Hello,

We sell smart displays online, and the next one has a camera that rises out of the housing. We need a miniature stepper linear slide to lift it. We expect 200,000 a year. The display is mid-priced, so the slide must be cheap.

It lifts 0.2 kg straight up over 30 mm. We need 2.5 N of thrust at up to 7.8 mm/s, and 3.8 N briefly at about 5 mm/s. It must hold the camera with the current off. Reversing may lose up to 0.4 mm, our linkage's own play aside. It opens and closes at most once in four minutes, indoors, at 5 to 35 °C.

Most of our returns come from rough parcels and curious fingers. A 20 N push on the moving part, along its travel, must break nothing, powered or not. Assemblers also tug at leads.

The room is 62 mm along the travel, 34 mm wide and 9 mm high, lead excluded. Mass is 10 g at most. The host has four M1.6 threaded bosses on a 34 x 26.5 mm rectangle, the long side along the travel, and a 1.5 mm peg 3 mm inboard of each. The camera has its own guides, and its fork comes in from the open side. It is 1.5 mm thick with a 3.2 mm slot between 1.2 mm prongs, takes a 3.1 mm round pin, and runs 6.8 mm inside one row of screws. The pin's axis is 0.5 mm above the bosses' faces.

Our board has two H-bridges at 5 V, 3.2 W in all, and no input for a sensor. Its four-way, 1.0 mm latching header is 75 mm away.

The maker moulds plastics and makes small metal parts. None of its moulds can unscrew a thread, and its thread-rolling dies make single starts only.

Regards,
Product team

---

**1. What the slide has to withstand**

The camera weighs 0.2 x 9.81 = 1.96 N. The rated thrust is 2.5 N and the peak 3.8 N, all at a fork that stands off to one side. A 20 N finger push is the largest load given. With no sensor, the host must find its zero by running against a stop, so the stops are working parts.

**2. Turning a very small motor into 3.8 N**

A 6 mm stepper of 20 steps fits the height. Once warm it takes 0.32 A a phase at 5 V, or 3.2 W. But its coils, of 13.2 ohm at 20 °C, have only 12.4 at 5 °C, where the full 5 V would drive 0.40 A, or 4.0 W. That is more than the board gives. So the host pulses its bridges, at 20 kHz or more: each move starts with them on for 89% of the time, which rises to 93% over 3.9 s as the coils warm. From 5 °C the motor then takes 2 x (0.89 x 5)²/12.4 = 3.2 W at the start of an opening and 2 x (0.93 x 5)²/13.6 = 3.2 W at its end. In a 35 °C room it gets 0.89 x 5/14.0 = 0.32 A at the start and 0.93 x 5/15.1 = 0.31 A at the end. Before release, the board's power and the fork's thrust must be measured from a start at 5 °C. At 0.32 A I expect 0.2 mN·m at 1,000 pulses/s and 0.15 at 1,500.

- *Fine single-start screw (0.6 lead) with one 4.8:1 gear stage.* At a friction of 0.1 the thread is about 40% efficient. The nut gets 0.2 x 4.8 x 0.89 x 0.40 x 2π/0.6 = 3.6 N and the fork about 2.1 N, which is too little.
- *Steep four-start screw (2.4 lead) with two stages, 23.04:1.* The nut gets 0.2 x 23.04 x 0.8 x 0.70 x 2π/2.4 = 6.8 N. I take this one.

Top speed is 1,500/20/23.04 x 2.4 = 7.8 mm/s. The steep thread can also be driven backwards, so a push with the current off turns the train instead of straining it.

**3. Everything in line**

A motor beside the screw would shorten the slide but needs another gear pair. In line, the slide measures 55.7 mm from the tip's screw heads to the motor shaft's end, so the 62 mm doesn't call for folding. One moulded tray carries the screw, rod, gears and ears.

**4. Keeping the slider from jamming**

The nut pushes 7.8 mm to one side of the guide and the fork resists 4.25 mm to the other, so the slider tries to twist.

- *Guiding on the tray's walls* loses. They are 0.9 mm thick and nearly 38 mm long, and a moulding that thin can't be counted on to stay straight within the 0.03 mm of play I can allow.
- *A ground 2.5 mm rod* stays parallel. The slider's bore is reamed to 2.53.

The guide is 4.8 mm long. Friction there leaves 0.57 of the nut's force: 3.9 N at the fork at 1,000 pulses/s and 2.9 N at 1,500. At the end of an opening in a 35 °C room, 0.308 A gives 3.7 and 2.8 N. At 960 pulses/s, which is still 5.0 mm/s, I expect 2% more torque, and so 3.87 x 0.308/0.32 x 1.02 = 3.8 N, with nothing to spare. A closing straight after it ends at 0.93 x 5/16.3 = 0.29 A, or 3.5 and 2.6 N. The camera's 1.96 N helps there, but the peak of 3.8 N is missed: the buyer must say whether a closing needs it, and if so the motor must be stronger. Without the 1 mm hub on the slider the guide would be 3.8 long and the peak would drop to about 3.3 N.

**5. Where the thrust goes**

A plain thrust face of 1.25 mm radius would cost 6.8 x 0.1 x 1.25 = 0.85 mN·m of the screw's 3.7. So a flanged ball bearing, 1.5 x 4 x 1.2, takes thrust both ways at the tip. Two M1.2 screw heads overlap its flange by 0.7 mm and clamp it. The drive end floats in a bronze bush with 0.25 mm of free length, because the plastic tray grows more than the steel screw.

With the motor powered, the train resists a finger. At a friction of 0.1 the guide takes part of the 20 N and about 12.4 N reaches the screw; a slicker guide lets more through, but never over 20 N. Toward the motor, only the bearing's press on its journal holds this. I estimate its grip at 21 N at least, to be tested.

**6. Gears inside a 6.8 mm barrel**

Both stages share one fixed ring of 38 teeth, module 0.12, moulded in the tray's barrel. Each has a 10-tooth sun and three 14-tooth planets: 1 + 38/10 = 4.8. A separate ring would add a piece and a fit between the gears and the screw's bush.

Planets are nylon, running against acetal, brass and zinc. The output carrier's pins each take 3.7/(3 x 1.5) = 0.82 N at 1.15 mm. On a 0.6 mm pin that is 44 MPa, too much for lasting load in acetal, so this carrier is zinc. The first carrier's pins see about 10 MPa and are acetal.

A pressed-in spacer shuts the gears in and centres the motor's pilot. The motor plate's pegs only set its angle.

**7. Stops that are also the zero**

A metal collar on the rod at each end gives the slider a hard, flat face. They leave 30.5 mm of travel. The host homes at reduced current and counts steps of 2.4/(20 x 23.04) = 0.0052 mm.

**8. Lead and heat**

The four motor pins are soldered to a small board, and a four-core ribbon to its outer face. Resin round the cores and a bead between board and can take a tug off the solder. No wire moves with the slider.

An opening and a closing at top speed take 7.7 s. With no cooling, the 1.2 g motor warms by at most 3.2 x 7.7/(1.2 x 0.45) = 46 K, to about 81 °C in a 35 °C room. Heat left from the last cycle adds a few degrees. The host must cut the current at rest.

**Making**

- Tray: black acetal, moulded with a slide at each end. The motor-end slide forms the ring, spacer seat and bush seat together. The gear inserts are corrected until the pieces hold 0.01 mm.
- Slider: white acetal. Its nut forms round a loose threaded core, which is spun out after each shot.
- Screw: 303 stainless, thread cut, because the rolling dies make single starts only. The bearing journal is ground last.
- Rod: 420 stainless, hardened and ground.
- Output carrier: die-cast zinc. First carrier and spacer: moulded acetal. Planets: moulded nylon.
- Collars (nickel silver), washer and motor plate (304 stainless): stamped. Bush: turned phosphor bronze. Terminal board: FR4, etched, tinned and routed.
- Bought: motor with pinion, ball bearing, screws, ribbon and plug.

**Assembly**

1. Press in the bush. Drop the collars into their slots and hold the slider in place.
2. Push the rod through from the tip. Only its last 2.9 mm are a press fit.
3. Press the bearing on the screw, wind the screw through the slider, and drive the two clamp screws.
4. From the motor end, insert the washer, then each carrier with its planets, then the spacer. Turn the screw to try the gears.
5. Weld the motor to its plate; solder, glue and pot the board and lead.
6. Step the motor slowly into mesh and drive the two plate screws.

PTFE grease goes on gears, thread and rod. Two screws release the motor; otherwise the slide is replaced whole.

**Check against the brief**

| Target | Verdict |
|---|---|
| 30 mm travel | Met: 30.5 |
| 62 x 34 x 9 mm | Met: 55.7 x 30.9 x 8.0 |
| 10 g | Worked out as 9 to 9.5 g; to be weighed |
| 2.5 N at 7.8 mm/s; 3.8 N at 5 mm/s | Worked out as 2.9 and 3.9 N; in a 35 °C room 2.8 and barely 3.8 N at the end of an opening, and 2.6 and 3.5 N at the end of a closing straight after, which misses the peak unless the camera's weight may count; to be tested |
| Lift 0.2 kg | 1.96 N, inside the above; to be tested |
| Hold with current off | Load asks 0.01 mN·m of the rotor, detent about 0.03; to be tested |
| 0.4 mm on reversing | About 0.32, of which the guide gives 0.15; to be tested |
| 20 N push | Slider pin 7 MPa; the rest of the load path, above all the journal's grip, to be tested |
| Rough parcels | Not shown: 20 N is only ten times the camera's weight, and a drop can give more; the packing must hold the camera, and be drop-tested |
| 5 V, 3.2 W, no sensor | Worked out as 3.2 W from 5 °C, with the bridges pulsed; to be measured; the rest met |
| Once in four minutes, 35 °C | 81 °C and a few degrees more; to be tested |
| Bosses, pegs, fork | Met: 1.7 mm holes at 34 x 26.5 mm for the screws and 3 mm inboard for the pegs; 3.1 mm pin, 1.9 mm long, its middle 6.85 mm inside the screws and its axis 0.5 mm above the bosses |
| Header at 75 mm, tugged lead | Reach met, over 80 mm free; pull to be tested |
| Cheap, 200,000 a year | Not costed; piece prices, mould cavities and thread-cutting hours must be worked out |

Weak spots that remain:

- Thrust and holding both depend on friction. Wiped dry, the slide won't reach its rating; without any friction, the detent wouldn't quite hold the camera. How many cycles the grease must last is still to be asked, and then tried.
- Nothing is preloaded, so the host should approach each position from one side.
- A push with the current off loses the step count, and the host must home again.
- The cut screw and the close-fitting bearing are dear for a cheap product, so they come first in the costing.

design.py (build123d, millimetres) builds the pieces and their assembly, and ends with product, the parts list, where each made piece names the folder of its shop programs. Its other words: bodies: what moves as one, the first standing still; joins: how the copies of a body hold; joints: a tree, each at 0 in the pose drawn; stops: copies that meet at the end of a range; couples: gears, screws, belts and cables; cables: drawn only; order: each copy with the way it comes from, and how far; show: about six seconds of the product at work; stands: false if it is held, hung or bolted down; mounted: what a wall, door or bench holds; planet: wheels on a carrier; in_place: wound, tied or threaded where it sits; carries: the load of its use; yearly: how many are made in a year; spec: the ratings, loads, sizes and flows of such a product; lead: screwed in along its way; drives: what moves each axis; tools: tool points with their payload; tolerances: datums, sizes and fits that matter, by piece. Part 1 of 2:

FILE: design.py
"""Miniature stepper slide: a 6 mm stepper, a two-stage planetary reducer and a four-start lead screw in one moulded tray.

x runs along the screw toward the motor, y = 0 on the screw's axis, z = 0 under the tray.
Round pieces are built along their own z, which lies along x in the product.
"""
import math

from build123d import *


# Axes
AXIS_Z = 4.1
ROD_Y = -7.8
DRAFT = 1
SLIDE_DRAFT = 0.6  # along the mould's slides
LEAD_IN = 0.3
FINE_LEAD_IN = 0.1  # where a wall or a guide has no room for more
END_PLAY = 0.05

# Tray
TRAY_L = 39.8
TRAY_H = 7.2
TRAY_Y = (-16.5, 5.2)
TRAY_R = 1.0
ROOM_X = (1.2, 38.8)
ROOM_Y = (-15.6, 4.3)
ROOM_R = 0.5
FLOOR_T = 1.2
ROOT_R = 0.5  # half a wall, where ears and floor meet the long walls
RECESS_X, RECESS_Y = 0.3, -4.9  # the tip wall is set back under the bearing screws
MOTOR_WALL_Y, MOTOR_WALL_Z = (-11.0, 9.4), 1.4

# Floor
RIB_TOP, RIB_W = 1.6, 0.6
RIB_X = (ROOM_X[0], 3.8, 6.8, 10.2, 14.1, 18.1, 22.1, 26.1, 30.0, 34.0)
POCKET_ROWS = ((-10.5, -8.2), (-7.6, -4.8), (-4.2, -1.4), (1.4, ROOM_Y[1]))
POCKET_R = 0.5
GRID_Y = -11.1
TROUGH_R = 2.7
FLOOR_PAD_AT, FLOOR_PAD_D = (RIB_X[1], -4.5), 1.7
TIP_WINDOW = (1.4, 12.9, -14.8, GRID_Y)  # from x, to x, from y, to y
MOTOR_WINDOW = (30.3, 38.6, -11.7, -4.8)
STRIP_POCKET, STRIP_POCKET_DEPTH = (33.5, 36.3, -14.3, -11.0), 0.3
SPRUE_X, SPRUE_WELL_D, SPRUE_SUNK = 37.6, 2.2, 0.3  # the stub of the sprue lies sunk in the underside

# Ears
EAR_Y = (-21.2, 9.7)
EAR_L, EAR_TOP, EAR_T = 9.3, 6.0, 1.0
EAR_RIB_W, EAR_RIB_H, EAR_R = 0.9, 2.4, 0.3
EAR_HOLE_D = 1.7  # clears an M1.6 screw of the host
EAR_HOLE_X = (2.9, 5.9, 33.9, 36.9)
EAR_HOLE_Y = (-18.9, 7.6)

# Ejector marks: x, y, z, diameter
MARK_DEPTH = 0.05
MARKS = [(x, y, EAR_TOP, 1.4) for x in (8.1, 31.7) for y in (-17.9, 6.5)] + [
    (1.6, 4.0, TRAY_H, 1.3), (39.0, 5.0, TRAY_H, 1.1), (20.1, -13.7, FLOOR_T, 2.0), (37.5, -13.7, FLOOR_T, 1.6),
    (*FLOOR_PAD_AT, RIB_TOP, 1.3)]

# Tip bearing and its block; this bearing takes the screw's thrust both ways, by its flange
BEARING_D, BEARING_BORE, BEARING_W = 4.0, 1.5, 1.2  # flanged ball bearing F681X
BEARING_FLANGE_D, BEARING_FLANGE_T = 5.0, 0.4
BEARING_GRIP = 0.005  # the journal is ground to m5
JOURNAL_M5 = (0.002, 0.006)  # its limits over the bearing's bore
SEAT_PLAY, SEAT_SQUEEZE = 0.1, 0.04  # the seat clears the ring, and is shallower than the flange that the screw heads clamp
SEAT_RIBS, SEAT_RIB_D, SEAT_GRIP = 6, 0.6, 0.08  # crush ribs centre the ring and keep it from creeping
FLANGE_SEAT_X = RECESS_X + BEARING_FLANGE_T - SEAT_SQUEEZE
BLOCK_X, BLOCK_RIB_W, SCOOP_W = 2.5, 0.9, 4.5
TIP_BOSS_D, TIP_BOSS_X, TIP_BORE_D = 5.9, 2.2, 3.2
TIP_SCREW_AT = (2.8, 1.5)  # across and above the axis; the second screw lies opposite
TIP_SCREW_BOSS_D = 2.4

# Thread-forming screws, which lock themselves in the plastic
BEARING_SCREW_HEAD, PLATE_SCREW_HEAD = (2.8, 0.6, 0.2), (2.5, 0.5, 0.15)  # diameter, height and thickness of the rim
HEAD_RIM_W = 0.3
# The block is too thin for a longer bearing screw: each holds about 100 N, and gets under 20 N from a finger's push on the slider
BEARING_SCREW, PLATE_SCREW = (1.2, 0.25, 2.0), (1.4, 0.3, 4.0)  # diameter, pitch and length
BEARING_PILOT_D, BEARING_HOLE_D, PLATE_PILOT_D, PLATE_HOLE_D = 0.95, 1.4, 1.15, 1.6

# Guide rod and collars
ROD_D = 2.5
ROD_X = (0.3, 40.9)
ROD_CHAMFER = 0.3
ROD_PLAY, ROD_GRIP = 0.02, 0.08  # it slips through the tip wall, and is pressed into its socket only
SOCKET_BAND = 0.035  # each way on the socket's bore
ROD_BOSS_X, ROD_BOSS_D = (2.0, 38.0), 5.0
SOCKET_W, SOCKET_H, SOCKET_X = 3.7, 5.0, 41.9
COLLAR_D, COLLAR_T = 4.4, 0.3
COLLAR_PLAY = 0.1  # the collars slip over the rod
SADDLE_T, SADDLE_DROP = 0.2, 0.8  # a ledge on each boss holds its collar on the axis while the rod goes in
KEEPER_W, KEEPER_T, KEEPER_H, KEEPER_GAP = 2.0, 0.4, 0.3, 0.15  # a lip over the collar's foot keeps it at its boss
KEEPER_TOP = KEEPER_H - COLLAR_D / 2

# Gear case and motor plate
CASE_X = 47.0
BARREL_D = 6.8
WING_W, WING_T, WING_R = 18.2, 3.6, 0.8
NOSE_D, NOSE_X, NOSE_BORE = 5.0, 37.0, 2.9
PLATE_T, PLATE_SCREW_Y = 0.6, 7.5
PILOT_DEPTH = 4.2
PEG_Y, PEG_D, PEG_H, PEG_PLAY = 3.1, 0.7, 0.5, 0.2  # the pegs only clock the plate; the motor's pilot centres it
WING_POCKET_Y, WING_POCKET, WING_POCKET_DEPTH = 4.75, (2.5, 1.8), 6.0  # leave an even wall round the ring, which keeps it round

# Reducer: two like stages of 4.8 in one ring, laid out from the plate inward
# The ring is moulded in the barrel, so the frame is of unfilled acetal; the planets are nylon, and meet acetal, brass and zinc
# Teeth, pins, bores and the spacer's seat are formed by wire-cut gear inserts, which are corrected until the pieces hold 0.01
MODULE = 0.12
SUN = (10, 0.35, 0.48, 0.75)  # teeth, shift, inner and outer radius
PLANET = (14, 0.2, 0.71, 0.98)
RING = (38, 0.8, 2.26, 2.52)
SUN_TEETH, PLANET_TEETH, RING_TEETH = SUN[0], PLANET[0], RING[0]
THINNING = 0.016  # of every tooth; with 0.04 at the tips, each mesh has 0.035 of radial room
STAGE_RATIO = 1 + RING_TEETH / SUN_TEETH
PLANETS, ORBIT_R, FACE_W, TOOTH_LEAD_IN = 3, 1.5, 1.2, 0.2
AXLE_D, AXLE_PLAY, AXLE_CHAMFER = 0.6, 0.03, 0.15  # the carriers' pins, which run right through the planets
PAD_D, PAD_H, PAD_GAP = 1.4, 0.5, 0.5  # a planet rides on two pads, and its gate lies sunk between them, deeper than its vestige stands
PLANET_W = FACE_W + PAD_H
SUN_W = 1.4  # the pinion and the second sun reach past the planets' teeth
CARRIER_D, CARRIER_T, OUTPUT_T, GEAR_BORE = 4.3, 0.8, 2.0, 4.5
CARRIER_FLAT_R, SPACER_FLAT_R = 1.85, 2.0  # carriers and spacer are gated on a flat of their rim, this far from the axis
WASHER_D, WASHER_BORE, WASHER_T = 4.3, 2.1, 0.3
BUSH_D, BUSH_BORE, BUSH_L, BUSH_GRIP, BUSH_CHAMFER = 3.4, 2.0, 1.8, 0.04, 0.2
SPACER_D, SPACER_T, SPACER_GRIP, PILOT_PLAY = 5.2, 0.8, 0.03, 0.02  # the spacer shuts the gears in, and centres the motor on the ring
SPACER_X = CASE_X - SPACER_T
STAGE_1_X = SPACER_X - END_PLAY - PLANET_W
CARRIER_X = STAGE_1_X - END_PLAY - CARRIER_T
STAGE_2_X = CARRIER_X - END_PLAY - PLANET_W
OUTPUT_X = STAGE_2_X - END_PLAY - OUTPUT_T
GEAR_FLOOR_X = OUTPUT_X - END_PLAY - WASHER_T
BUSH_X = GEAR_FLOOR_X - BUSH_L
RING_X = STAGE_2_X
PINION_X = SPACER_X - SUN_W

# Lead screw: four starts, right-handed; its thread is cut, as the dies here roll single starts only
THREAD_D = 2.7
PITCH, STARTS = 0.6, 4
LEAD = PITCH * STARTS
THREAD_DEPTH, THREAD_ROOT_W, THREAD_ANGLE = 0.3, 0.14, 60
SCREW_FLOAT = 0.25  # free length at the bush and in the output carrier, for the tray's scatter and growth
THREAD_X = (2.3, BUSH_X - SCREW_FLOAT)
SHOULDER_X, SHOULDER_D = RECESS_X + BEARING_W, 2.0
JOURNAL_D, END_CHAMFER = 1.96, 0.15
THREAD_CHAMFER = (THREAD_D - JOURNAL_D) / 2
FLAT_L, FLATS_W, FLAT_PLAY = 2.0, 1.5, 0.04  # the two flats that drive
DRIVE_END_X = OUTPUT_X + FLAT_L - SCREW_FLOAT
CENTRE_D = 1.0  # centre hole

# Slider; its x is measured from the middle of its nut, which stands a whole number of pitches from the tip wall
SLIDER_AT = 58 * PITCH
SLIDER_X = (-2.0, 1.9)
SLIDER_Y = (-11.1, 3.2)
SLIDER_Z = (1.9, 8.0)
SLIDER_R, SLIDER_TAPER = 1.0, (1.2, 0.3, 0.1)  # the pin end narrows: length, tip side, motor side
RELIEF_DEPTH, RELIEF_Y = 0.4, (-3.4, -4.2)  # clears the bearing block's rib above the axis, and the screw boss below
LIP_Y, LIP_H = -1.9, 0.6
NUT_BOSS_D, NUT_BOSS_GAP = 3.8, 0.1
HUB_D, HUB_L = 4.5, 1.0
PIN_D, PIN_TIP_Y, PIN_Z, PIN_R = 3.1, -13.0, 5.5, 0.3
PIN_X = (SLIDER_X[0] + RELIEF_DEPTH + SLIDER_X[1]) / 2
DIMPLE_Y, DIMPLE_D, DIMPLE_DEPTH = -4.15, 1.3, 0.35
SLIDER_MARK_Y, SLIDER_MARK_D = (-8.0, 1.8), 2.2
GUIDE_PLAY = 0.03  # the guide bore is reamed
WELL_X, WELL_D = (SLIDER_X[0] + SLIDER_X[1] + HUB_L) / 2, 1.6  # a well under the middle of the guide bore keeps grease on the rod
NUT_BORE, NUT_PLAY, CREST_PLAY = 2.24, 0.03, 0.16  # a full thread; play on each flank, and on the crests' diameter
NUT_MOUTH_D, NUT_MOUTH_ANGLE = 3.1, 110
CORING, CORING_TOP = (-0.8, 0.9, -5.6, -2.4), 6.7
STROKE = round(SLIDER_AT + SLIDER_X[0] - ROD_BOSS_X[0] - COLLAR_T, 2)  # between the collars; the host uses 30

# Motor: a bought claw-pole stepper of 20 steps, which comes with its brass pinion
MOTOR_X = CASE_X + PLATE_T
MOTOR_D, MOTOR_L = 6.0, 7.5
CUP_L, YOKE_T = 3.2, 0.3
MOTOR_MID = CUP_L + YOKE_T
CAP_D, CAP_BOSS_D = 5.7, 3.2
CLAWS, CLAW_R, CLAW_L, CLAW_W = 5, (1.4, 1.65), 2.4, (1.2, 0.4)
COIL_D, COIL_Z = (3.7, 5.2), (0.5, 2.8)
MAGNET_D, MAGNET_L = 2.6, 5.2
SHAFT_D, SHAFT_PROUD, SHAFT_GRIP = 0.6, 0.3, 0.01
MOTOR_BUSH_D, MOTOR_BUSH_SUNK, PILOT_H = 2.4, 0.85, 1.3  # the front bush is the pilot
WINDOW_L = 0.7  # the cups are cut back beside the terminal block
NOTCH_TURN, NOTCH = 55, (0.5, 0.12)  # keying notches at the seam: width and depth
TERMINAL_PITCH, TERMINAL_D, TERMINAL_SUNK, TERMINAL_PROUD = 1.0, 0.35, 1.0, 0.3
TERMINAL_X = MOTOR_X + MOTOR_MID
TERMINALS = [(k - 1.5) * TERMINAL_PITCH for k in range(4)]
BLOCK_L, BLOCK_W, BLOCK_SEAT = 1.2, 4.0, 2.2

# Terminal board, lead and plug
BOARD_X, BOARD_Y = (49.4, 54.1), -4.0
BOARD_W, BOARD_T, BOARD_R, BOARD_HOLE_D = 5.0, 0.6, 0.5, 0.5
LAND_D, LAP_X, LAP = 0.8, 52.8, (1.5, 0.7)  # copper round each pin, and under each core
SOLDER_H = 0.45
BEAD_AT, BEAD_D, NECK_D, NECK_Z = (52.7, -2.8, 5.7), 2.7, 2.0, 3.0
POTTING_AT, POTTING_D, POTTING_W = (54.1, -4.6), 1.8, 5.2
WIRE_D, RIBBON_PITCH = 0.6, 0.62
LEAD_LOOP = [(59.8, -5.8, -24), (67.5, -13.5, -65), (69.3, -24.5, -102), (59.0, -35.2, 180),
             (48.0, -29.5, 132), (43.3, -19.5, 90), (46.2, -13.0, 40), (51.6, -11.1, 0)]  # x, y, heading
PLUG_AT, PLUG_TURN, PLUG_LEAN = (57.9, -12.8), -14, 15
PLUG_L, PLUG_W, PLUG_T, PLUG_R = 5.8, 4.8, 1.7, 0.2
FLANGE_L, FLANGE_Y, FLANGE_W = 2.0, (-1.15, 1.5), 6.2
SHELF_X, SHELF_W = (-1.3, 3.0), 4.2
LATCH = [(-1.3, 1.2), (-1.3, 1.8), (0.2, 2.4), (2.0, 2.1), (5.6, 1.9), (5.6, 0.8), (5.2, 0.8), (5.2, 1.1), (0, 1.1)]
LATCH_W = 2.6
CONTACT_X, CONTACT_T, CONTACT_W = (1.0, 5.3), 1.0, 0.6


def along_x(x, y=0, z=AXIS_Z, turn=0):
    """The place of a piece whose own z lies along the product's x."""
    return Pos(x, y, z) * Plane.YZ.location * Rot(0, 0, turn)


def across(x):
    """A sketch plane across the screw at x, with its origin on the axis."""
    return Plane(origin=(x, 0, AXIS_Z), x_dir=(0, 1, 0), z_dir=(1, 0, 0))


def patch(x0, x1, y0, y1, radius=0):
    """A rectangle between limits."""
    with BuildSketch() as face:
        with Locations(((x0 + x1) / 2, (y0 + y1) / 2)):
            Rectangle(x1 - x0, y1 - y0)
        if radius:
            fillet(face.vertices(), radius)
    return face.sketch


def slope(angle):
    return math.tan(math.radians(angle))


def polar(radius, angle):
    return radius * math.cos(angle), radius * math.sin(angle)


def involute(teeth, shift, inner, outer, thinning=THINNING, turn=0):
    """A 20 degree involute outline between two radii, with a tooth at the angle turn."""
    pressure = math.radians(20)
    pitch_r = MODULE * teeth / 2
    base_r = pitch_r * math.cos(pressure)
    thickness = MODULE * (math.pi / 2 + 2 * shift * math.tan(pressure)) - thinning

    def half(radius):
        angle = math.acos(min(base_r / radius, 1))
        return thickness / (2 * pitch_r) + math.tan(pressure) - pressure - math.tan(angle) + angle

    start = max(inner, base_r)
    flank = (start, (start + outer) / 2, outer)
    step = 2 * math.pi / teeth
    with BuildSketch() as outline:
        with BuildLine():
            for k in range(teeth):
                at = math.radians(turn) + k * step
                for side in (-1, 1):
                    ThreePointArc(*[polar(r, at + side * half(r)) for r in flank])
                    if inner < start:
                        Line(polar(inner, at + side * half(start)), polar(start, at + side * half(start)))
                ThreePointArc(polar(outer, at - half(outer)), polar(outer, at), polar(outer, at + half(outer)))
                ThreePointArc(polar(inner, at + half(start)), polar(inner, at + step / 2), polar(inner, at + step - half(start)))
        make_face()
    return outline.sketch


def gear(form, length):
    """Teeth from z = 0 upward. Their upper ends are bevelled, so that they slide into mesh."""
    outer = form[3]
    with BuildPart() as teeth:
        extrude(involute(*form), length, dir=(0, 0, 1))
        with BuildSketch(Plane.XZ):
            Polygon((outer - TOOTH_LEAD_IN, length), (outer + TOOTH_LEAD_IN, length - 2 * TOOTH_LEAD_IN), (outer + TOOTH_LEAD_IN, length), align=None)
        revolve(axis=Axis.Z, mode=Mode.SUBTRACT)
    return teeth.part


def case_outline(inset=0):
    """Barrel and wings, seen along the screw."""
    with BuildSketch() as outline:
        RectangleRounded(WING_W - 2 * inset, WING_T - 2 * inset, WING_R - inset)
        Circle(BARREL_D / 2 - inset)
    return outline.sketch


def standing_boss(y, z, d):
    """A round boss about an axis along x, carried down through the floor."""
    with BuildSketch() as outline:
        with Locations((y, z)):
            Circle(d / 2)
        add(patch(y - d / 2, y + d / 2, -AXIS_Z, z))
    return outline.sketch


def under_rod(width, top):
    """A post under the rod, seen along it."""
    return patch(ROD_Y - width / 2, ROD_Y + width / 2, -AXIS_Z, top)


def bearing_seat():
    """The room for the bearing's ring, between its crush ribs."""
    with BuildSketch() as outline:
        Circle((BEARING_D + SEAT_PLAY) / 2)
        with PolarLocations((BEARING_D - SEAT_GRIP + SEAT_RIB_D) / 2, SEAT_RIBS):
            Circle(SEAT_RIB_D / 2, mode=Mode.SUBTRACT)
    return outline.sketch


def tray_outline(inset=0):
    y0, y1 = TRAY_Y[0] + inset, TRAY_Y[1] - inset
    with BuildSketch() as outline:
        Polygon((0, y0), (TRAY_L, y0), (TRAY_L, y1), (RECESS_X, y1), (RECESS_X, RECESS_Y), (0, RECESS_Y), align=None)
        rows = outline.vertices().group_by(Axis.Y)
        fillet([*rows[0], rows[-1].sort_by(Axis.X)[0]], TRAY_R)
    return outline.sketch


def room_outline():
    """The inside of the tray at its rim, round the bearing block and its rib."""
    with BuildSketch() as outline:
        add(patch(*ROOM_X, *ROOM_Y))
        corners = outline.vertices().sort_by_distance((0, ROOM_Y[1]))
        fillet(corners[1:], ROOM_R)
        add(patch(0, BLOCK_X, SCOOP_W / 2, TRAY_Y[1]), mode=Mode.SUBTRACT)
        add(patch(0, BLOCK_X, -SCOOP_W / 2 - BLOCK_RIB_W, -SCOOP_W / 2), mode=Mode.SUBTRACT)
    return outline.sketch


def rib_grid():
    with BuildSketch() as grid:
        add(patch(*ROOM_X, GRID_Y, ROOM_Y[1] + RIB_W))
        add([patch(x0 + RIB_W / 2, x1 - RIB_W / 2, y0, y1, POCKET_R) for x0, x1 in zip(RIB_X, RIB_X[1:]) for y0, y1 in POCKET_ROWS
             if x1 < MOTOR_WINDOW[0] or y0 > MOTOR_WINDOW[3]], mode=Mode.SUBTRACT)
        with Locations(FLOOR_PAD_AT):
            Circle(FLOOR_PAD_D / 2)
    return grid.sketch


def tip_screws():
    return [(side * TIP_SCREW_AT[0], side * TIP_SCREW_AT[1]) for side in (1, -1)]


def tray_block():
    """The tray before it is hollowed, widest at the top of the ears."""
    with BuildPart() as tray:
        loft([tray_outline(EAR_TOP * slope(DRAFT)), Plane.XY.offset(EAR_TOP) * tray_outline()], ruled=True)
        extrude(Plane.XY.offset(EAR_TOP) * tray_outline(), TRAY_H - EAR_TOP)
    return tray.part


def ear_shelf():
    """A shelf round the tray, filleted into its wall above and below; the ears are cut from it."""
    with BuildPart() as shelf:
        add(tray_block())
        extrude(Plane.XY.offset(EAR_TOP - EAR_T) * patch(-EAR_L, TRAY_L + EAR_L, *EAR_Y), EAR_T)
        levels = shelf.faces().filter_by(Plane.XY).sort_by(Axis.Z)[1:-1]
        fillet([root for level in levels for root in level.inner_wires()[0].edges()], ROOT_R)
    return shelf.part


def floor_coves():
    """The fillets between the floor and both long walls, seen along the screw."""
    floor, rim, lean = FLOOR_T - AXIS_Z, TRAY_H - AXIS_Z, (TRAY_H - FLOOR_T) * slope(DRAFT)
    with BuildSketch() as room:
        Polygon((ROOM_Y[0] + lean, floor), (ROOM_Y[1] - lean, floor), (ROOM_Y[1], rim), (ROOM_Y[0], rim), align=None)
        fillet(room.vertices().group_by(Axis.Y)[0], ROOT_R)
    with BuildSketch() as coves:
        add(patch(*ROOM_Y, floor, floor + 2 * ROOT_R))
        add(room.sketch, mode=Mode.SUBTRACT)
    return coves.sketch


def make_frame():
    shelf = ear_shelf()
    with BuildPart() as frame:
        add(tray_block())
        # The motor wall runs on past the tray to carry the wing
        extrude(Plane.XY.offset(MOTOR_WALL_Z) * patch(ROOM_X[1], TRAY_L, *MOTOR_WALL_Y), TRAY_H - MOTOR_WALL_Z)

        # Ears, each with a rib under its inner edge
        for edge, wall, ends in zip(EAR_Y, ROOM_Y, ((0, TRAY_L), (RECESS_X, ROOM_X[1]))):
            span = sorted((edge, wall))
            for end, inner in zip(ends, (EAR_L, TRAY_L - EAR_L)):
                with BuildPart():
                    with BuildSketch() as ear:
                        add(patch(*sorted((end, inner)), *span))
                        if end != ROOM_X[1]:
                            fillet(ear.vertices().sort_by_distance((end, edge))[0], TRAY_R)
                        fillet(ear.vertices().sort_by_distance((inner, edge))[0], EAR_R)
                    extrude(amount=TRAY_H)
                    add(shelf, mode=Mode.INTERSECT)
                with BuildSketch(Plane.XY.offset(EAR_TOP - EAR_RIB_H)) as rib:
                    add(patch(*sorted((inner, inner + math.copysign(EAR_RIB_W, end - inner))), *span))
                    fillet(rib.vertices().sort_by_distance((inner, edge))[0], EAR_R)
                extrude(amount=EAR_RIB_H - EAR_T)
        with Locations(*[(x, y, EAR_TOP) for x in EAR_HOLE_X for y in EAR_HOLE_Y]):
            Hole(EAR_HOLE_D / 2, EAR_T)
        extrude(Plane.XY.offset(TRAY_H) * room_outline(), FLOOR_T - TRAY_H, taper=DRAFT, mode=Mode.SUBTRACT)
        extrude(across(ROOM_X[0]) * floor_coves(), ROOM_X[1] - ROOM_X[0], dir=(1, 0, 0))

        # Floor: a grid of ribs, a trough under the screw, a smooth strip along the rod side and two windows
        extrude(Plane.XY.offset(FLOOR_T) * rib_grid(), RIB_TOP - FLOOR_T)
        with BuildSketch(across(RIB_X[1])):
            Circle(TROUGH_R)
        extrude(amount=NOSE_X - RIB_X[1], mode=Mode.SUBTRACT)
        for window in (TIP_WINDOW, MOTOR_WINDOW):
            extrude(patch(*window), RIB_TOP, mode=Mode.SUBTRACT)
        extrude(Plane.XY.offset(FLOOR_T) * patch(*STRIP_POCKET, ROOM_R), -STRIP_POCKET_DEPTH, mode=Mode.SUBTRACT)

        # Bosses inside the end walls
        for y, z, d, x in ((0, 0, TIP_BOSS_D, TIP_BOSS_X), (ROD_Y, 0, ROD_BOSS_D, ROD_BOSS_X[0]),
                           *[(y, z, TIP_SCREW_BOSS_D, BLOCK_X) for y, z in tip_screws()]):
            extrude(across(ROOM_X[0]) * standing_boss(y, z, d), x - ROOM_X[0])
        # The upper screw's boss is flatted to let the nut pass
        extrude(across(TIP_BOSS_X) * patch(0, NUT_BOSS_D / 2 + NUT_BOSS_GAP, RIB_TOP - AXIS_Z, TRAY_H), BLOCK_X - TIP_BOSS_X, mode=Mode.SUBTRACT)
        for y, d, x in ((0, NOSE_D, NOSE_X), (ROD_Y, ROD_BOSS_D, ROD_BOSS_X[1])):
            extrude(across(x) * standing_boss(y, 0, d), ROOM_X[1] - x)
        # Each collar drops into a slot, between its boss and a lip
        for x, way in zip(ROD_BOSS_X, (1, -1)):
            extrude(across(x) * under_rod(ROD_BOSS_D, -SADDLE_DROP), way * SADDLE_T)
            extrude(across(x) * under_rod(KEEPER_W, KEEPER_TOP), way * (COLLAR_T + END_PLAY + KEEPER_T))
            with BuildSketch(across(x)):
                with Locations((ROD_Y, 0)):
                    Circle((COLLAR_D + END_PLAY) / 2)
            extrude(amount=way * (COLLAR_T + END_PLAY), mode=Mode.SUBTRACT)

        # Gear case, with the socket of the rod and two pegs for the plate
        loft([across(TRAY_L) * case_outline(-(CASE_X - TRAY_L) * slope(SLIDE_DRAFT)), across(CASE_X) * case_outline()], ruled=True)
        with BuildSketch(across(TRAY_L)):
            with Locations((ROD_Y, 0)):
                SlotOverall(SOCKET_H, SOCKET_W, rotation=90)
        extrude(amount=SOCKET_X - TRAY_L)
        with BuildSketch(across(CASE_X)):
            with GridLocations(2 * PEG_Y, 0, 2, 1):
                Circle(PEG_D / 2)
        extrude(amount=PEG_H, taper=5)

        # From the motor end: the spacer's seat, ring gear, seats of carrier and bush, screw pilots, and pockets that keep the wings thin
        with Locations(across(CASE_X)):
            CounterSinkHole(SPACER_D / 2, SPACER_D / 2 + FINE_LEAD_IN, SPACER_T, 60)
            Hole(NOSE_BORE / 2, CASE_X - NOSE_X)
            with GridLocations(2 * PLATE_SCREW_Y, 0, 2, 1):
                CounterSinkHole(PLATE_PILOT_D / 2, PLATE_PILOT_D / 2 + LEAD_IN, PILOT_DEPTH, 90)
        extrude(across(RING_X) * involute(*RING, -THINNING, 180 / RING_TEETH), SPACER_X - RING_X, dir=(1, 0, 0), mode=Mode.SUBTRACT)
        with Locations(across(SPACER_X)):
            CounterSinkHole(GEAR_BORE / 2, RING[2] + TOOTH_LEAD_IN, SPACER_X - GEAR_FLOOR_X, 90)
        with Locations(across(GEAR_FLOOR_X)):
            CounterSinkHole(BUSH_D / 2, BUSH_D / 2 + LEAD_IN, BUSH_L, 90)
        with BuildSketch(across(CASE_X)):
            with GridLocations(2 * WING_POCKET_Y, 0, 2, 1):
                RectangleRounded(*WING_POCKET, ROOM_R)
        extrude(amount=-WING_POCKET_DEPTH, taper=DRAFT, mode=Mode.SUBTRACT)

        # From the tip end: the seat of the F681X bearing and its flange, screw pilots and both seats of the rod
        with BuildSketch(across(RECESS_X)):
            Circle((BEARING_FLANGE_D + SEAT_PLAY) / 2)
            with Locations(*tip_screws()):
                Circle(BEARING_HOLE_D / 2)
        extrude(amount=FLANGE_SEAT_X - RECESS_X, mode=Mode.SUBTRACT)
        extrude(across(RECESS_X) * bearing_seat(), BEARING_W + END_PLAY, mode=Mode.SUBTRACT)
        with Locations(along_x(FLANGE_SEAT_X) * Rot(180, 0, 0)):
            CounterSinkHole(TIP_BORE_D / 2, (BEARING_D + SEAT_PLAY) / 2 + FINE_LEAD_IN, TIP_BOSS_X - FLANGE_SEAT_X, 60)
        with Locations(*[along_x(FLANGE_SEAT_X, y, AXIS_Z + z) * Rot(180, 0, 0) for y, z in tip_screws()]):
            CounterSinkHole(BEARING_PILOT_D / 2, BEARING_PILOT_D / 2 + FINE_LEAD_IN, BLOCK_X, 60)
        for x, d in ((0, ROD_D + ROD_PLAY), (ROD_BOSS_X[1], ROD_D - ROD_GRIP)):
            with Locations(along_x(x, ROD_Y) * Rot(180, 0, 0)):
                CounterSinkHole(d / 2, d / 2 + FINE_LEAD_IN, ROD_X[1] - ROD_BOSS_X[1], 60)

        # The sprue's well and the ejectors' marks
        with Locations((SPRUE_X, 0)):
            Cylinder(SPRUE_WELL_D / 2, 2 * SPRUE_SUNK, mode=Mode.SUBTRACT)
        for x, y, z, d in MARKS:
            with Locations((x, y, z)):
                Cylinder(d / 2, 2 * MARK_DEPTH, mode=Mode.SUBTRACT)
    return frame.part


def thread_turn(root_r, root_w, top_r):
    """One turn of one start, from z = 0: a trapezoid that widens outward, swept along the helix."""
    top_w = root_w + 2 * (top_r - root_r) * slope(THREAD_ANGLE / 2)
    with BuildPart() as turn:
        with BuildLine():
            path = Helix(LEAD, LEAD, root_r)
        with BuildSketch(Plane.XZ):
            Polygon((root_r, -root_w / 2), (top_r, -top_w / 2), (top_r, top_w / 2), (root_r, root_w / 2), align=None)
        sweep(path=path, is_frenet=True)
    return turn.part


def thread_places(z0, z1):
    """For each start, the places of the turns that reach between z0 and z1."""
    crests = range(math.floor((z0 - LEAD) / PITCH), math.ceil(z1 / PITCH) + 1)
    return [[(0, 0, k * PITCH) for k in crests if k % STARTS == start] for start in range(STARTS)]


def make_lead_screw():
    """Its z is the product's x."""
    groove = thread_turn(THREAD_D / 2 - THREAD_DEPTH, THREAD_ROOT_W, THREAD_D / 2 + END_PLAY)
    with BuildPart() as screw:
        with BuildSketch(Plane.XZ) as section:
            for d, z0, z1 in ((BEARING_BORE + BEARING_GRIP, RECESS_X, SHOULDER_X), (SHOULDER_D, SHOULDER_X, THREAD_X[0]),
                              (THREAD_D, *THREAD_X), (JOURNAL_D, THREAD_X[1], DRIVE_END_X)):
                add(patch(0, d / 2, z0, z1))
            levels = section.vertices().group_by(Axis.Y)
            chamfer([level.sort_by(Axis.X)[-1] for level in (levels[0], levels[-1])], END_CHAMFER)
            Polygon((JOURNAL_D / 2, THREAD_X[1]), (THREAD_D / 2, THREAD_X[1] - THREAD_CHAMFER), (THREAD_D / 2, THREAD_X[1]), align=None, mode=Mode.SUBTRACT)
            Polygon((0, DRIVE_END_X - CENTRE_D / 2 / slope(30)), (CENTRE_D / 2, DRIVE_END_X), (0, DRIVE_END_X), align=None, mode=Mode.SUBTRACT)
        revolve(axis=Axis.Z)
        for places in thread_places(*THREAD_X):
            with Locations(*places):
                add(groove, mode=Mode.SUBTRACT)
        with BuildSketch(Plane.XY.offset(DRIVE_END_X)):
            with GridLocations(FLATS_W + THREAD_D, 0, 2, 1):
                Rectangle(THREAD_D, THREAD_D)
        extrude(amount=-FLAT_L, mode=Mode.SUBTRACT)
    return screw.part


def nut_room():
    """What the nut's thread leaves free, along z like the screw."""
    x0, x1 = SLIDER_X[0] - PITCH / 2, SLIDER_X[1] + PITCH / 2
    radius = (THREAD_D + CREST_PLAY) / 2
    depth = NUT_BORE / 2 - (THREAD_D / 2 - THREAD_DEPTH)
    ridge = thread_turn(NUT_BORE / 2, THREAD_ROOT_W + 2 * depth * slope(THREAD_ANGLE / 2) - 2 * NUT_PLAY, radius + END_PLAY)
    with BuildPart() as room:
        with BuildSketch(Plane.XY.offset(x0)):
            Circle(radius)
        extrude(amount=x1 - x0)
        for places in thread_places(x0, x1):
            with Locations(*places):
                add(ridge, mode=Mode.SUBTRACT)
    return room.part


def make_slider(guide_d=ROD_D + GUIDE_PLAY):
    """In the product's directions, with its origin in the middle of the nut."""
    x0, x1 = SLIDER_X
    y0, y1 = SLIDER_Y
    z0, z1, pin_z = SLIDER_Z[0] - AXIS_Z, SLIDER_Z[1] - AXIS_Z, PIN_Z - AXIS_Z
    lean = (pin_z - z0) * slope(DRAFT)
    with BuildPart() as slider:
        with BuildSketch(Plane.YZ.offset(x0)) as outline:
            Polygon((y0 + lean, z0), (y1 - lean, z0), (y1, pin_z), (y1, z1), (y0, z1), (y0, pin_z), align=None)
            fillet([outline.vertices().sort_by_distance((y0, z))[0] for z in (z0, z1)], SLIDER_R)
        extrude(amount=x1 - x0)
        with BuildSketch(Plane.XY):
            Polygon((x0, y0 + SLIDER_TAPER[0]), (x0, y0), (x0 + SLIDER_TAPER[1], y0), align=None)
            Polygon((x1, y0 + SLIDER_TAPER[0]), (x1 - SLIDER_TAPER[2], y0), (x1, y0), align=None)
        extrude(amount=z1, both=True, mode=Mode.SUBTRACT)
        # Relief for the bearing block, round the nut's boss
        with BuildSketch(Plane.YZ.offset(x0)):
            add([patch(RELIEF_Y[0], y1, 0, z1), patch(RELIEF_Y[1], y1, z0, 0)])
            add(patch(RELIEF_Y[0], LIP_Y, z1 - LIP_H, z1), mode=Mode.SUBTRACT)
            Circle(NUT_BOSS_D / 2, mode=Mode.SUBTRACT)
        extrude(amount=RELIEF_DEPTH, mode=Mode.SUBTRACT)
        # The hub lengthens the guide
        with BuildSketch(Plane.YZ.offset(PIN_X)):
            with Locations((ROD_Y, 0)):
                Circle(HUB_D / 2)
            add(patch(y0, y1, z0, z1), mode=Mode.INTERSECT)
        extrude(amount=x1 + HUB_L - PIN_X)
        # Notches that pass over the collars' lips
        for x, way in ((x0, 1), (x1 + HUB_L, -1)):
            extrude(Plane.YZ.offset(x) * under_rod(KEEPER_W + 4 * KEEPER_GAP, KEEPER_TOP + KEEPER_GAP), way * (END_PLAY + KEEPER_T + KEEPER_GAP), mode=Mode.SUBTRACT)
        # The pin that takes the load
        with BuildSketch(Plane.XZ.offset(-y0 - SLIDER_R)):
            with Locations((PIN_X, pin_z)):
                Circle(PIN_D / 2)
        extrude(amount=y0 + SLIDER_R - PIN_TIP_Y)
        fillet(slider.faces().sort_by(Axis.Y)[0].edges(), PIN_R)
        # Dimple and the two round marks
        dimple_r = (DIMPLE_D ** 2 / 4 + DIMPLE_DEPTH ** 2) / (2 * DIMPLE_DEPTH)
        with Locations((PIN_X, DIMPLE_Y, z1 + dimple_r - DIMPLE_DEPTH)):
            Sphere(dimple_r, rotation=(90, 0, 0), mode=Mode.SUBTRACT)
        with Locations(*[(PIN_X, y, z1) for y in SLIDER_MARK_Y]):
            Cylinder(SLIDER_MARK_D / 2, 2 * MARK_DEPTH, mode=Mode.SUBTRACT)
        # Guide bore, grease well and coring
        with Locations(along_x(x0, ROD_Y, 0) * Rot(180, 0, 0)):
            CounterSinkHole(guide_d / 2, (ROD_D + GUIDE_PLAY) / 2 + FINE_LEAD_IN, x1 + HUB_L - x0, 90)
        with BuildSketch():
            with Locations((WELL_X, ROD_Y)):
                Circle(WELL_D / 2)
        extrude(amount=z0, mode=Mode.SUBTRACT)
        extrude(Plane.XY.offset(z0) * patch(*CORING, ROOM_R), CORING_TOP - SLIDER_Z[0], taper=DRAFT, mode=Mode.SUBTRACT)
        # The nut, countersunk at both ends
        add(Plane.YZ.location * nut_room(), mode=Mode.SUBTRACT)
        with Locations(along_x(x0, 0, 0) * Rot(180, 0, 0), along_x(x1, 0, 0)):
            CounterSinkHole(NUT_BORE / 2 - FINE_LEAD_IN, NUT_MOUTH_D / 2, NUT_BORE / 2, NUT_MOUTH_ANGLE)
    return slider.part


def make_guide_rod():
    with BuildPart() as rod:
        Cylinder(ROD_D / 2, ROD_X[1] - ROD_X[0], align=(Align.CENTER, Align.CENTER, Align.MIN))
        chamfer(rod.edges().filter_by(GeomType.CIRCLE), ROD_CHAMFER)
    return rod.part


def ring(outer, bore, length, start=0):
    with BuildPart() as part:
        with BuildSketch(Plane.XY.offset(start)):
            Circle(outer / 2)
            Circle(bore / 2, mode=Mode.SUBTRACT)
        extrude(amount=length)
    return part.part


def make_rod_collar():
    return ring(COLLAR_D, ROD_D + COLLAR_PLAY, COLLAR_T)


def make_thrust_washer():
    return ring(WASHER_D, WASHER_BORE, WASHER_T)


def make_drive_bush():
    """Its seat has a straight knurl that bites the frame; it is drawn at the turned size"""
    with BuildPart() as bush:
        add(ring(BUSH_D + BUSH_GRIP, BUSH_BORE, BUSH_L))
        chamfer(bush.edges().filter_by(GeomType.CIRCLE), BUSH_CHAMFER)
    return bush.part


def make_planet():
    """Its pads, on z = 0, lie toward its carrier."""
    bore_r = (AXLE_D + AXLE_PLAY) / 2
    with BuildPart() as planet:
        with BuildSketch():
            Circle(PAD_D / 2)
            Rectangle(2 * PAD_D, PAD_GAP, mode=Mode.SUBTRACT)
        extrude(amount=PAD_H)
        with Locations((0, 0, PAD_H)):
            add(gear(PLANET, FACE_W))
        with Locations(Rot(180, 0, 0)):
            CounterSinkHole(bore_r, bore_r + FINE_LEAD_IN, PLANET_W, 90)
    return planet.part


def gated_disc(d, flat_r):
    """A circle with a flat, where the stub of a gate touches nothing."""
    with BuildSketch() as outline:
        Circle(d / 2)
        add(patch(-d, -flat_r, -d, d), mode=Mode.SUBTRACT)
    return outline.sketch


def carrier(thickness):
    """A disc with a pin on its top for each planet."""
    with BuildPart() as disc:
        extrude(gated_disc(CARRIER_D, CARRIER_FLAT_R), thickness, dir=(0, 0, 1))
        with BuildSketch(Plane.XY.offset(thickness)):
            with PolarLocations(ORBIT_R, PLANETS):
                Circle(AXLE_D / 2)
        extrude(amount=PLANET_W - END_PLAY)
        chamfer(disc.edges().group_by(Axis.Z)[-1], AXLE_CHAMFER)
        fillet([root.edge() for root in disc.faces().filter_by(Plane.XY).group_by(Axis.Z)[1][0].inner_wires()], FINE_LEAD_IN)
    return disc.part


def make_output_carrier():
    """It slides on the screw's two flats, shut in between the thrust washer and the planets. Die-cast for want of a sinter press"""
    with BuildPart() as output:
        add(carrier(OUTPUT_T))
        with BuildSketch():
            Circle((JOURNAL_D + FLAT_PLAY) / 2)
            Rectangle(FLATS_W + FLAT_PLAY, CARRIER_D, mode=Mode.INTERSECT)
        extrude(amount=OUTPUT_T, mode=Mode.SUBTRACT)
        Cone(JOURNAL_D / 2 + LEAD_IN, FLATS_W / 2 - LEAD_IN, 2 * LEAD_IN, align=(Align.CENTER, Align.CENTER, Align.MIN), mode=Mode.SUBTRACT)
    return output.part


def make_sun_carrier():
    """The first stage's carrier, with the second stage's sun on its back."""
    with BuildPart() as first:
        add(carrier(CARRIER_T))
        add(gear(SUN, SUN_W), rotation=(180, 0, 0))
    return first.part


def make_gear_spacer():
    """Its face on z = 0 lies toward the planets; the motor's pilot enters from the other."""
    bore_r = (MOTOR_BUSH_D + PILOT_PLAY) / 2
    with BuildPart() as spacer:
        Cylinder((SPACER_D + SPACER_GRIP) / 2, SPACER_T, align=(Align.CENTER, Align.CENTER, Align.MIN))
        chamfer(spacer.edges().sort_by(Axis.Z)[0], FINE_LEAD_IN)
        extrude(gated_disc(SPACER_D + 2 * SPACER_GRIP, SPACER_FLAT_R), SPACER_T, dir=(0, 0, 1), mode=Mode.INTERSECT)
        with Locations((0, 0, SPACER_T)):
            CounterSinkHole(bore_r, bore_r + FINE_LEAD_IN, SPACER_T, 60)
    return spacer.part


def plate_holes():
    """Place across the plate and diameter: the motor's pilot, two pegs and two screws."""
    return [(0, MOTOR_BUSH_D + END_PLAY), *[(side * y, d) for y, d in ((PEG_Y, PEG_D + PEG_PLAY), (PLATE_SCREW_Y, PLATE_HOLE_D)) for side in (1, -1)]]


def make_motor_plate():
    with BuildPart() as plate:
        with BuildSketch() as blank:
            add(case_outline())
            fillet(blank.vertices().sort_by_distance((0, 0))[:4], PLATE_T)
            for y, d in plate_holes():
                with Locations((y, 0)):
                    Circle(d / 2, mode=Mode.SUBTRACT)
        extrude(amount=PLATE_T)
    return plate.part


def make_terminal_board():
    """Its origin lies between the motor's pins."""
    with BuildPart() as board:
        with BuildSketch():
            add(patch(BOARD_X[0] - TERMINAL_X, BOARD_X[1] - TERMINAL_X, -BOARD_W / 2, BOARD_W / 2, BOARD_R))
            with Locations(*[(0, y) for y in TERMINALS]):
                Circle(BOARD_HOLE_D / 2, mode=Mode.SUBTRACT)
        extrude(amount=BOARD_T)
    return board.part


# Bought parts


def terminal_room(extra=0):
    """What the terminal block takes out of one half of the motor."""
    return Plane.XY.offset(MOTOR_MID - BLOCK_L / 2 - extra) * patch(-MOTOR_D, -BLOCK_SEAT, -MOTOR_D, MOTOR_D)


def claws(z, length, turn):
    """Five tapered pole teeth that stand on z."""
    with BuildPart() as teeth:
        with BuildSketch(Plane.YZ):
            Polygon((-CLAW_W[0] / 2, z), (CLAW_W[0] / 2, z), (CLAW_W[1] / 2, z + length), (-CLAW_W[1] / 2, z + length), align=None)
        extrude(amount=MOTOR_D / 2, dir=(1, 0, 0))
        add(ring(2 * CLAW_R[1], 2 * CLAW_R[0], MOTOR_L), mode=Mode.INTERSECT)
    return [Rot(0, 0, turn + k * 360 / CLAWS) * teeth.part for k in range(CLAWS)]


def make_motor_cup():
    with BuildPart() as cup:
        add(ring(MOTOR_D, MOTOR_BUSH_D, CUP_L))
        chamfer(cup.edges().filter_by(GeomType.CIRCLE).group_by(SortBy.RADIUS)[-1], 0.08)
        with Locations((0, 0, CUP_L)):
            Hole(MOTOR_D / 2 - YOKE_T, CUP_L - YOKE_T)
        add(claws(YOKE_T, CLAW_L, 9))
        extrude(terminal_room(WINDOW_L), BLOCK_L + WINDOW_L, mode=Mode.SUBTRACT)
    return cup.part


def make_motor_yoke():
    with BuildPart() as yoke:
        add(ring(MOTOR_D, 2 * CLAW_R[0], YOKE_T, CUP_L))
        add(claws(CUP_L, -CLAW_L, 45))
        extrude(terminal_room(), BLOCK_L, mode=Mode.SUBTRACT)
        # Spot welds across the seam
        with Locations(*[(0, side * (MOTOR_D / 2 + 0.25), MOTOR_MID) for side in (1, -1)]):
            Sphere(0.38, mode=Mode.SUBTRACT)
        with BuildSketch(Plane.XY.offset(CUP_L)):
            with PolarLocations(MOTOR_D / 2, 2, -NOTCH_TURN, 4 * NOTCH_TURN):
                Rectangle(2 * NOTCH[1], NOTCH[0])
        extrude(amount=YOKE_T, mode=Mode.SUBTRACT)
    return yoke.part


def make_motor_bobbin():
    with BuildPart() as bobbin:
        add(ring(MOTOR_D - 2 * YOKE_T, 2 * CLAW_R[1], CUP_L - YOKE_T, YOKE_T))
        add(ring(MOTOR_D, COIL_D[0], COIL_Z[1] - COIL_Z[0], COIL_Z[0]), mode=Mode.SUBTRACT)
        extrude(terminal_room(), BLOCK_L, mode=Mode.SUBTRACT)
    return bobbin.part


def make_motor_coil():
    return ring(COIL_D[1], COIL_D[0], COIL_Z[1] - COIL_Z[0], COIL_Z[0])


def make_motor_cap():
    with BuildPart() as cap:
        add(ring(CAP_D, MOTOR_BUSH_D, YOKE_T))
        add(ring(CAP_BOSS_D, SHAFT_D + 0.1, MOTOR_L - 2 * MOTOR_MID - YOKE_T, YOKE_T))
        chamfer(cap.edges().filter_by(GeomType.CIRCLE).group_by(SortBy.RADIUS)[-1], 0.1)
    return cap.part


def make_motor_bush():
    return ring(MOTOR_BUSH_D, SHAFT_D + 0.01, MOTOR_BUSH_SUNK + YOKE_T, -YOKE_T)


def make_motor_pilot_bush():
    with BuildPart() as bush:
        add(ring(MOTOR_BUSH_D, SHAFT_D + 0.01, MOTOR_BUSH_SUNK + PILOT_H, -PILOT_H))
        chamfer(bush.edges().group_by(Axis.Z)[0].sort_by(SortBy.RADIUS)[-1], FINE_LEAD_IN)
    return bush.part


def make_motor_terminal_block():
    with BuildPart() as block:
        with BuildSketch(Plane.XY.offset(MOTOR_MID - BLOCK_L / 2)):
            add(patch(BOARD_Y, -BLOCK_SEAT, -BLOCK_W / 2, BLOCK_W / 2))
        extrude(amount=BLOCK_L)
        with BuildSketch(Plane.YZ.offset(BOARD_Y)):
            with Locations(*[(y, MOTOR_MID) for y in TERMINALS]):
                Circle(TERMINAL_D / 2)
        extrude(amount=TERMINAL_SUNK, mode=Mode.SUBTRACT)
    return block.part


def make_motor_terminal():
    with BuildPart() as pin:
        with BuildSketch(Plane.XY.offset(-TERMINAL_SUNK)):
            Circle(TERMINAL_D / 2)
        extrude(amount=TERMINAL_SUNK + BOARD_T + TERMINAL_PROUD)
    return pin.part


def make_motor_magnet():
    return ring(MAGNET_D, SHAFT_D, MAGNET_L, MOTOR_MID - MAGNET_L / 2)


def make_motor_shaft():
    start = PINION_X - MOTOR_X
    with BuildPart() as shaft:
        with BuildSketch(Plane.XY.offset(start)):
            Circle(SHAFT_D / 2)
        extrude(amount=MOTOR_L + SHAFT_PROUD - start)
        chamfer(shaft.edges().filter_by(GeomType.CIRCLE), FINE_LEAD_IN)
    return shaft.part


def make_pinion():
    """The shaft is pressed right through it."""
    with BuildPart() as pinion:
        with Locations((0, 0, SUN_W)):
            add(gear(SUN, SUN_W), rotation=(180, 0, 0))
            Hole((SHAFT_D - SHAFT_GRIP) / 2)
    return pinion.part


def make_bearing_outer_ring():
    with BuildPart() as outer:
        add(ring(BEARING_D, 3.3, BEARING_W))
        add(ring(BEARING_FLANGE_D, 3.3, BEARING_FLANGE_T))
        add(ring(3.3, 2.25, BEARING_W - 0.2, 0.1))
    return outer.part


def make_bearing_inner_ring():
    return ring(2.2, BEARING_BORE, BEARING_W)


def micro_screw(size, head):
    """A low head with a rim and a cross recess on z = 0, the shank toward -z."""
    (d, pitch, length), (head_d, head_h, rim_t) = size, head
    with BuildPart() as screw:
        with BuildSketch(Plane.XZ) as section:
            add([patch(0, head_d / 2, 0, rim_t), patch(0, head_d / 2 - HEAD_RIM_W, rim_t, head_h), patch(0, d / 2, -length, 0)])
            fillet(section.vertices().group_by(Axis.Y)[-1].sort_by(Axis.X)[-1], 0.9 * (head_h - rim_t))
            chamfer(section.vertices().group_by(Axis.Y)[0].sort_by(Axis.X)[-1], 0.7 * pitch)
        revolve(axis=Axis.Z)
        with BuildSketch(Plane.XY.offset(head_h)):
            Rectangle(head_d / 2, head_d / 8)
            Rectangle(head_d / 8, head_d / 2)
        extrude(amount=-0.7 * head_h, mode=Mode.SUBTRACT)
    return screw.part


def make_bearing_screw():
    return micro_screw(BEARING_SCREW, BEARING_SCREW_HEAD)


def make_plate_screw():
    return micro_screw(PLATE_SCREW, PLATE_SCREW_HEAD)


def make_resin_bead():
    """A drop that fills the gap between the can and the back of the board; in the motor's own directions."""
    z = BEAD_AT[0] - MOTOR_X
    with BuildPart() as bead:
        with Locations((BEAD_AT[1], BEAD_AT[2] - AXIS_Z, z)):
            Sphere(BEAD_D / 2)
        with BuildSketch(Plane.YZ.offset(BOARD_Y)):
            with Locations(((BEAD_AT[2] + NECK_Z) / 2 - AXIS_Z, z)):
                SlotCenterToCenter(BEAD_AT[2] - NECK_Z, NECK_D)
        extrude(amount=MOTOR_D / 2)
        Cylinder(MOTOR_D / 2, 2 * MOTOR_L, mode=Mode.SUBTRACT)
        extrude(patch(2 * BOARD_Y, BOARD_Y, -MOTOR_D, MOTOR_D), MOTOR_L, mode=Mode.SUBTRACT)
        extrude(patch(-MOTOR_D, 0, -MOTOR_D, MOTOR_D), MOTOR_MID + BLOCK_L / 2, mode=Mode.SUBTRACT)
    return bead.part


def make_pin_solder():
    """The dome over a motor pin."""
    with BuildPart() as dome:
        Cylinder(LAND_D / 2, SOLDER_H, align=(Align.CENTER, Align.CENTER, Align.MIN))
        fillet(dome.edges().sort_by(Axis.Z)[-1], 0.45 * LAND_D)
        Cylinder(TERMINAL_D / 2, TERMINAL_PROUD, align=(Align.CENTER, Align.CENTER, Align.MIN), mode=Mode.SUBTRACT)
    return dome.part

def make_lead_solder():
    """The mound over the bare end of a core."""
    with BuildPart() as mound:
        with BuildSketch():
            SlotOverall(*LAP)
        extrude(amount=SOLDER_H)
        fillet(mound.edges().group_by(Axis.Z)[-1], 0.45 * LAP[1])
    return mound.part


def make_lead_potting():
    """Clear resin round the cores' insulation and the board's rear edge, which takes a pull off the solder; in the board's own directions."""
    start = LAP_X + LAP[0] / 2 - TERMINAL_X
    with BuildPart() as potting:
        with Locations((POTTING_AT[0] - TERMINAL_X, 0, BOARD_Y - POTTING_AT[1])):
            Cylinder(POTTING_D / 2, POTTING_W, rotation=(90, 0, 0))
        fillet(potting.edges().filter_by(GeomType.CIRCLE), POTTING_D / 3)
        extrude(patch(0, start, -BOARD_W, BOARD_W), POTTING_D, both=True, mode=Mode.SUBTRACT)
        add([make_terminal_board(), BOARD.inverse() * MOTOR * make_resin_bead()], mode=Mode.SUBTRACT)
        with BuildSketch(Plane.YZ):
            with Locations(*[(y, BOARD_T + WIRE_D / 2) for y in TERMINALS]):
                Circle(WIRE_D / 2 + 0.01)
        extrude(amount=BOARD_W, mode=Mode.SUBTRACT)
    return potting.part


def make_plug_housing():
    """Four ways at 1.0 pitch, for the host's latching header. The cores enter at x = 0; the latch lies toward +y."""
    half = PLUG_T / 2
    with BuildPart() as plug:
        extrude(patch(0, PLUG_L, -half, half), PLUG_W / 2, both=True)
        extrude(patch(0, FLANGE_L, *FLANGE_Y, PLUG_R), FLANGE_W / 2, both=True)
        extrude(patch(*SHELF_X, FLANGE_Y[0], -half + PLUG_R), SHELF_W / 2, both=True)
        with BuildSketch() as latch:
            Polygon(*LATCH, align=None)
            fillet(latch.vertices().group_by(Axis.Y)[-1], 1.0)
        extrude(amount=LATCH_W / 2, both=True)
        # Rooms of the contacts, mouths for the header's pins, and windows for the lances
        for size, depth in (((CONTACT_T, CONTACT_W), CONTACT_X[1]), ((CONTACT_T / 2, CONTACT_W), PLUG_L)):
            with BuildSketch(Plane.YZ):
                with GridLocations(0, TERMINAL_PITCH, 1, len(TERMINALS)):
                    Rectangle(*size)
            extrude(amount=depth, mode=Mode.SUBTRACT)
        with BuildSketch(Plane.XZ):
            with Locations(*[(SHELF_X[1] + CONTACT_T / 2, z) for z in TERMINALS]):
                Rectangle(CONTACT_T, CONTACT_W)
        extrude(amount=half, mode=Mode.SUBTRACT)
    return plug.part


def make_plug_contact():
    with BuildPart() as contact:
        extrude(patch(*CONTACT_X, -CONTACT_T / 2, CONTACT_T / 2), CONTACT_W / 2, both=True)
        extrude(patch(CONTACT_X[1] - 2, CONTACT_X[1], -0.2, 0.2), 0.15, both=True, mode=Mode.SUBTRACT)
    return contact.part


def planet_places(x):
    """Three planets, each turned into mesh with a sun that has a tooth at 0."""
    places = []
    for k in range(PLANETS):
        angle = k * 360 / PLANETS
        y, z = polar(ORBIT_R, math.radians(angle))
        places.append(along_x(x, y, AXIS_Z + z, angle * (1 + SUN_TEETH / PLANET_TEETH) + 180 + 180 / PLANET_TEETH))
    return places


MOTOR = along_x(MOTOR_X)
MOTOR_REAR = MOTOR * Pos(0, 0, 2 * MOTOR_MID) * Rot(180, 0, 0)
BOARD = Pos(TERMINAL_X, BOARD_Y, AXIS_Z) * Rot(90, 0, 0)
PLUG_Z = FLANGE_W / 2 * math.cos(math.radians(PLUG_LEAN)) - FLANGE_Y[0] * math.sin(math.radians(PLUG_LEAN))
PLUG = Pos(*PLUG_AT, PLUG_Z) * Rot(0, 0, PLUG_TURN) * Rot(PLUG_LEAN, 0, 0)

if __name__ == "__main__":
    collar, planet = make_rod_collar(), make_planet()
    bearing_screw, plate_screw = make_bearing_screw(), make_plate_screw()
    cup, bobbin, coil = make_motor_cup(), make_motor_bobbin(), make_motor_coil()
    terminal, contact = make_motor_terminal(), make_plug_contact()
    pin_solder, lead_solder = make_pin_solder(), make_lead_solder()
    assembly = Compound(children=[
        Location() * make_frame(),  # Frame-1
        along_x(ROD_X[0], ROD_Y) * make_guide_rod(),  # Guide rod-1
        *[along_x(x, ROD_Y) * collar for x in (ROD_BOSS_X[0], ROD_BOSS_X[1] - COLLAR_T)],  # Rod collar
        Pos(SLIDER_AT, 0, AXIS_Z) * make_slider(),  # Slider-1
        along_x(0) * make_lead_screw(),  # Lead screw-1
        along_x(RECESS_X) * make_bearing_outer_ring(),  # Bearing outer ring-1
        along_x(RECESS_X) * make_bearing_inner_ring(),  # Bearing inner ring-1
        *[along_x(RECESS_X, y, AXIS_Z + z) * Rot(180, 0, 0) * bearing_screw for y, z in tip_screws()],  # Bearing screw
        along_x(BUSH_X) * make_drive_bush(),  # Drive bush-1
        along_x(GEAR_FLOOR_X) * make_thrust_washer(),  # Thrust washer-1
        along_x(OUTPUT_X) * make_output_carrier(),  # Output carrier-1
        along_x(CARRIER_X) * make_sun_carrier(),  # Sun carrier-1
        *[place * planet for x in (STAGE_2_X, STAGE_1_X) for place in planet_places(x)],  # Planet
        along_x(SPACER_X) * make_gear_spacer(),  # Gear spacer-1
        along_x(PINION_X) * make_pinion(),  # Pinion-1
        along_x(CASE_X) * make_motor_plate(),  # Motor plate-1
        *[along_x(MOTOR_X, side * PLATE_SCREW_Y) * plate_screw for side in (1, -1)],  # Plate screw
        *[place * cup for place in (MOTOR, MOTOR_REAR)],  # Motor cup
        MOTOR * make_motor_yoke(),  # Motor front yoke-1
        MOTOR_REAR * make_motor_yoke(),  # Motor rear yoke-1
        *[place * bobbin for place in (MOTOR, MOTOR_REAR)],  # Motor bobbin
        *[place * coil for place in (MOTOR, MOTOR_REAR)],  # Motor coil
        MOTOR * make_motor_pilot_bush(),  # Motor pilot bush-1
        MOTOR_REAR * make_motor_bush(),  # Motor bush-1
        along_x(MOTOR_X + 2 * MOTOR_MID) * make_motor_cap(),  # Motor cap-1
        MOTOR * make_motor_terminal_block(),  # Motor terminal block-1
        *[BOARD * Pos(0, y) * terminal for y in TERMINALS],  # Motor terminal
        MOTOR * make_motor_magnet(),  # Motor magnet-1
        MOTOR * make_motor_shaft(),  # Motor shaft-1
        BOARD * make_terminal_board(),  # Terminal board-1
        *[BOARD * Pos(0, y, BOARD_T) * pin_solder for y in TERMINALS],  # Pin solder
        *[BOARD * Pos(LAP_X - TERMINAL_X, y, BOARD_T) * lead_solder for y in TERMINALS],  # Lead solder
        MOTOR * make_resin_bead(),  # Resin bead-1
        BOARD * make_lead_potting(),  # Lead potting-1
        PLUG * make_plug_housing(),  # Plug housing-1
        *[PLUG * Pos(0, 0, z) * contact for z in TERMINALS],  # Plug contact
    ])


def copies(name, count, first=1):
    return [f"{name}-{k}" for k in range(first, first + count)]


def core_path(offset):
    """One core of the ribbon, from its pad round the loop to its contact."""
    pad_y = BOARD_Y - BOARD_T - WIRE_D / 2
    points = [["frame", [x, pad_y, AXIS_Z + offset], [1, 0, 0]] for x in (LAP_X + LAP[0] / 2 - WIRE_D / 2, POTTING_AT[0] + POTTING_D / 2)]
    for k, (x, y, heading) in enumerate(LEAD_LOOP):
        z = AXIS_Z + (PLUG_Z - AXIS_Z) * k / (len(LEAD_LOOP) - 1)
        points.append(["frame", [x, y, z + offset * RIBBON_PITCH / TERMINAL_PITCH], [*polar(1, math.radians(heading)), 0]])
    for x in (SHELF_X[0], CONTACT_X[0]):
        points.append(["frame", list((PLUG * Pos(x, 0, offset)).position), [*polar(1, math.radians(PLUG_TURN)), 0]])
    return points


STEPPER = "stepper motor 6 x 7.5, 2 phases, 18 degrees, 13.2 ohm, 5 V 0.32 A, with brass pinion m0.12 z10"
BALL_BEARING = "flanged ball bearing F681X, open, 1.5 x 4 x 1.2, flange 5 x 0.4, class P5, radial clearance MC5"  # it keeps play on its m5 journal
CONNECTOR = "latching plug, 4 ways, 1.0 mm pitch, 1 A, with crimp contacts"  # the host decides its series
STATOR = [*copies("Motor cup", 2), "Motor front yoke-1", "Motor rear yoke-1", *copies("Motor bobbin", 2), *copies("Motor coil", 2),
          "Motor pilot bush-1", "Motor bush-1", "Motor cap-1", "Motor terminal block-1", *copies("Motor terminal", 4)]
ROTOR = ["Motor magnet-1", "Motor shaft-1", "Pinion-1"]
SOLDER = [*copies("Pin solder", 4), *copies("Lead solder", 4)]
X = [1, 0, 0]
FROM_TIP = [-1, 0, 0]
ON_AXIS = [0, 0, AXIS_Z]
TOOL_AT = [SLIDER_AT + PIN_X, (PIN_TIP_Y + SLIDER_Y[0]) / 2, PIN_Z]
THRUST, PEAK_THRUST, FINGER_PUSH = 2.5, 3.8, 20
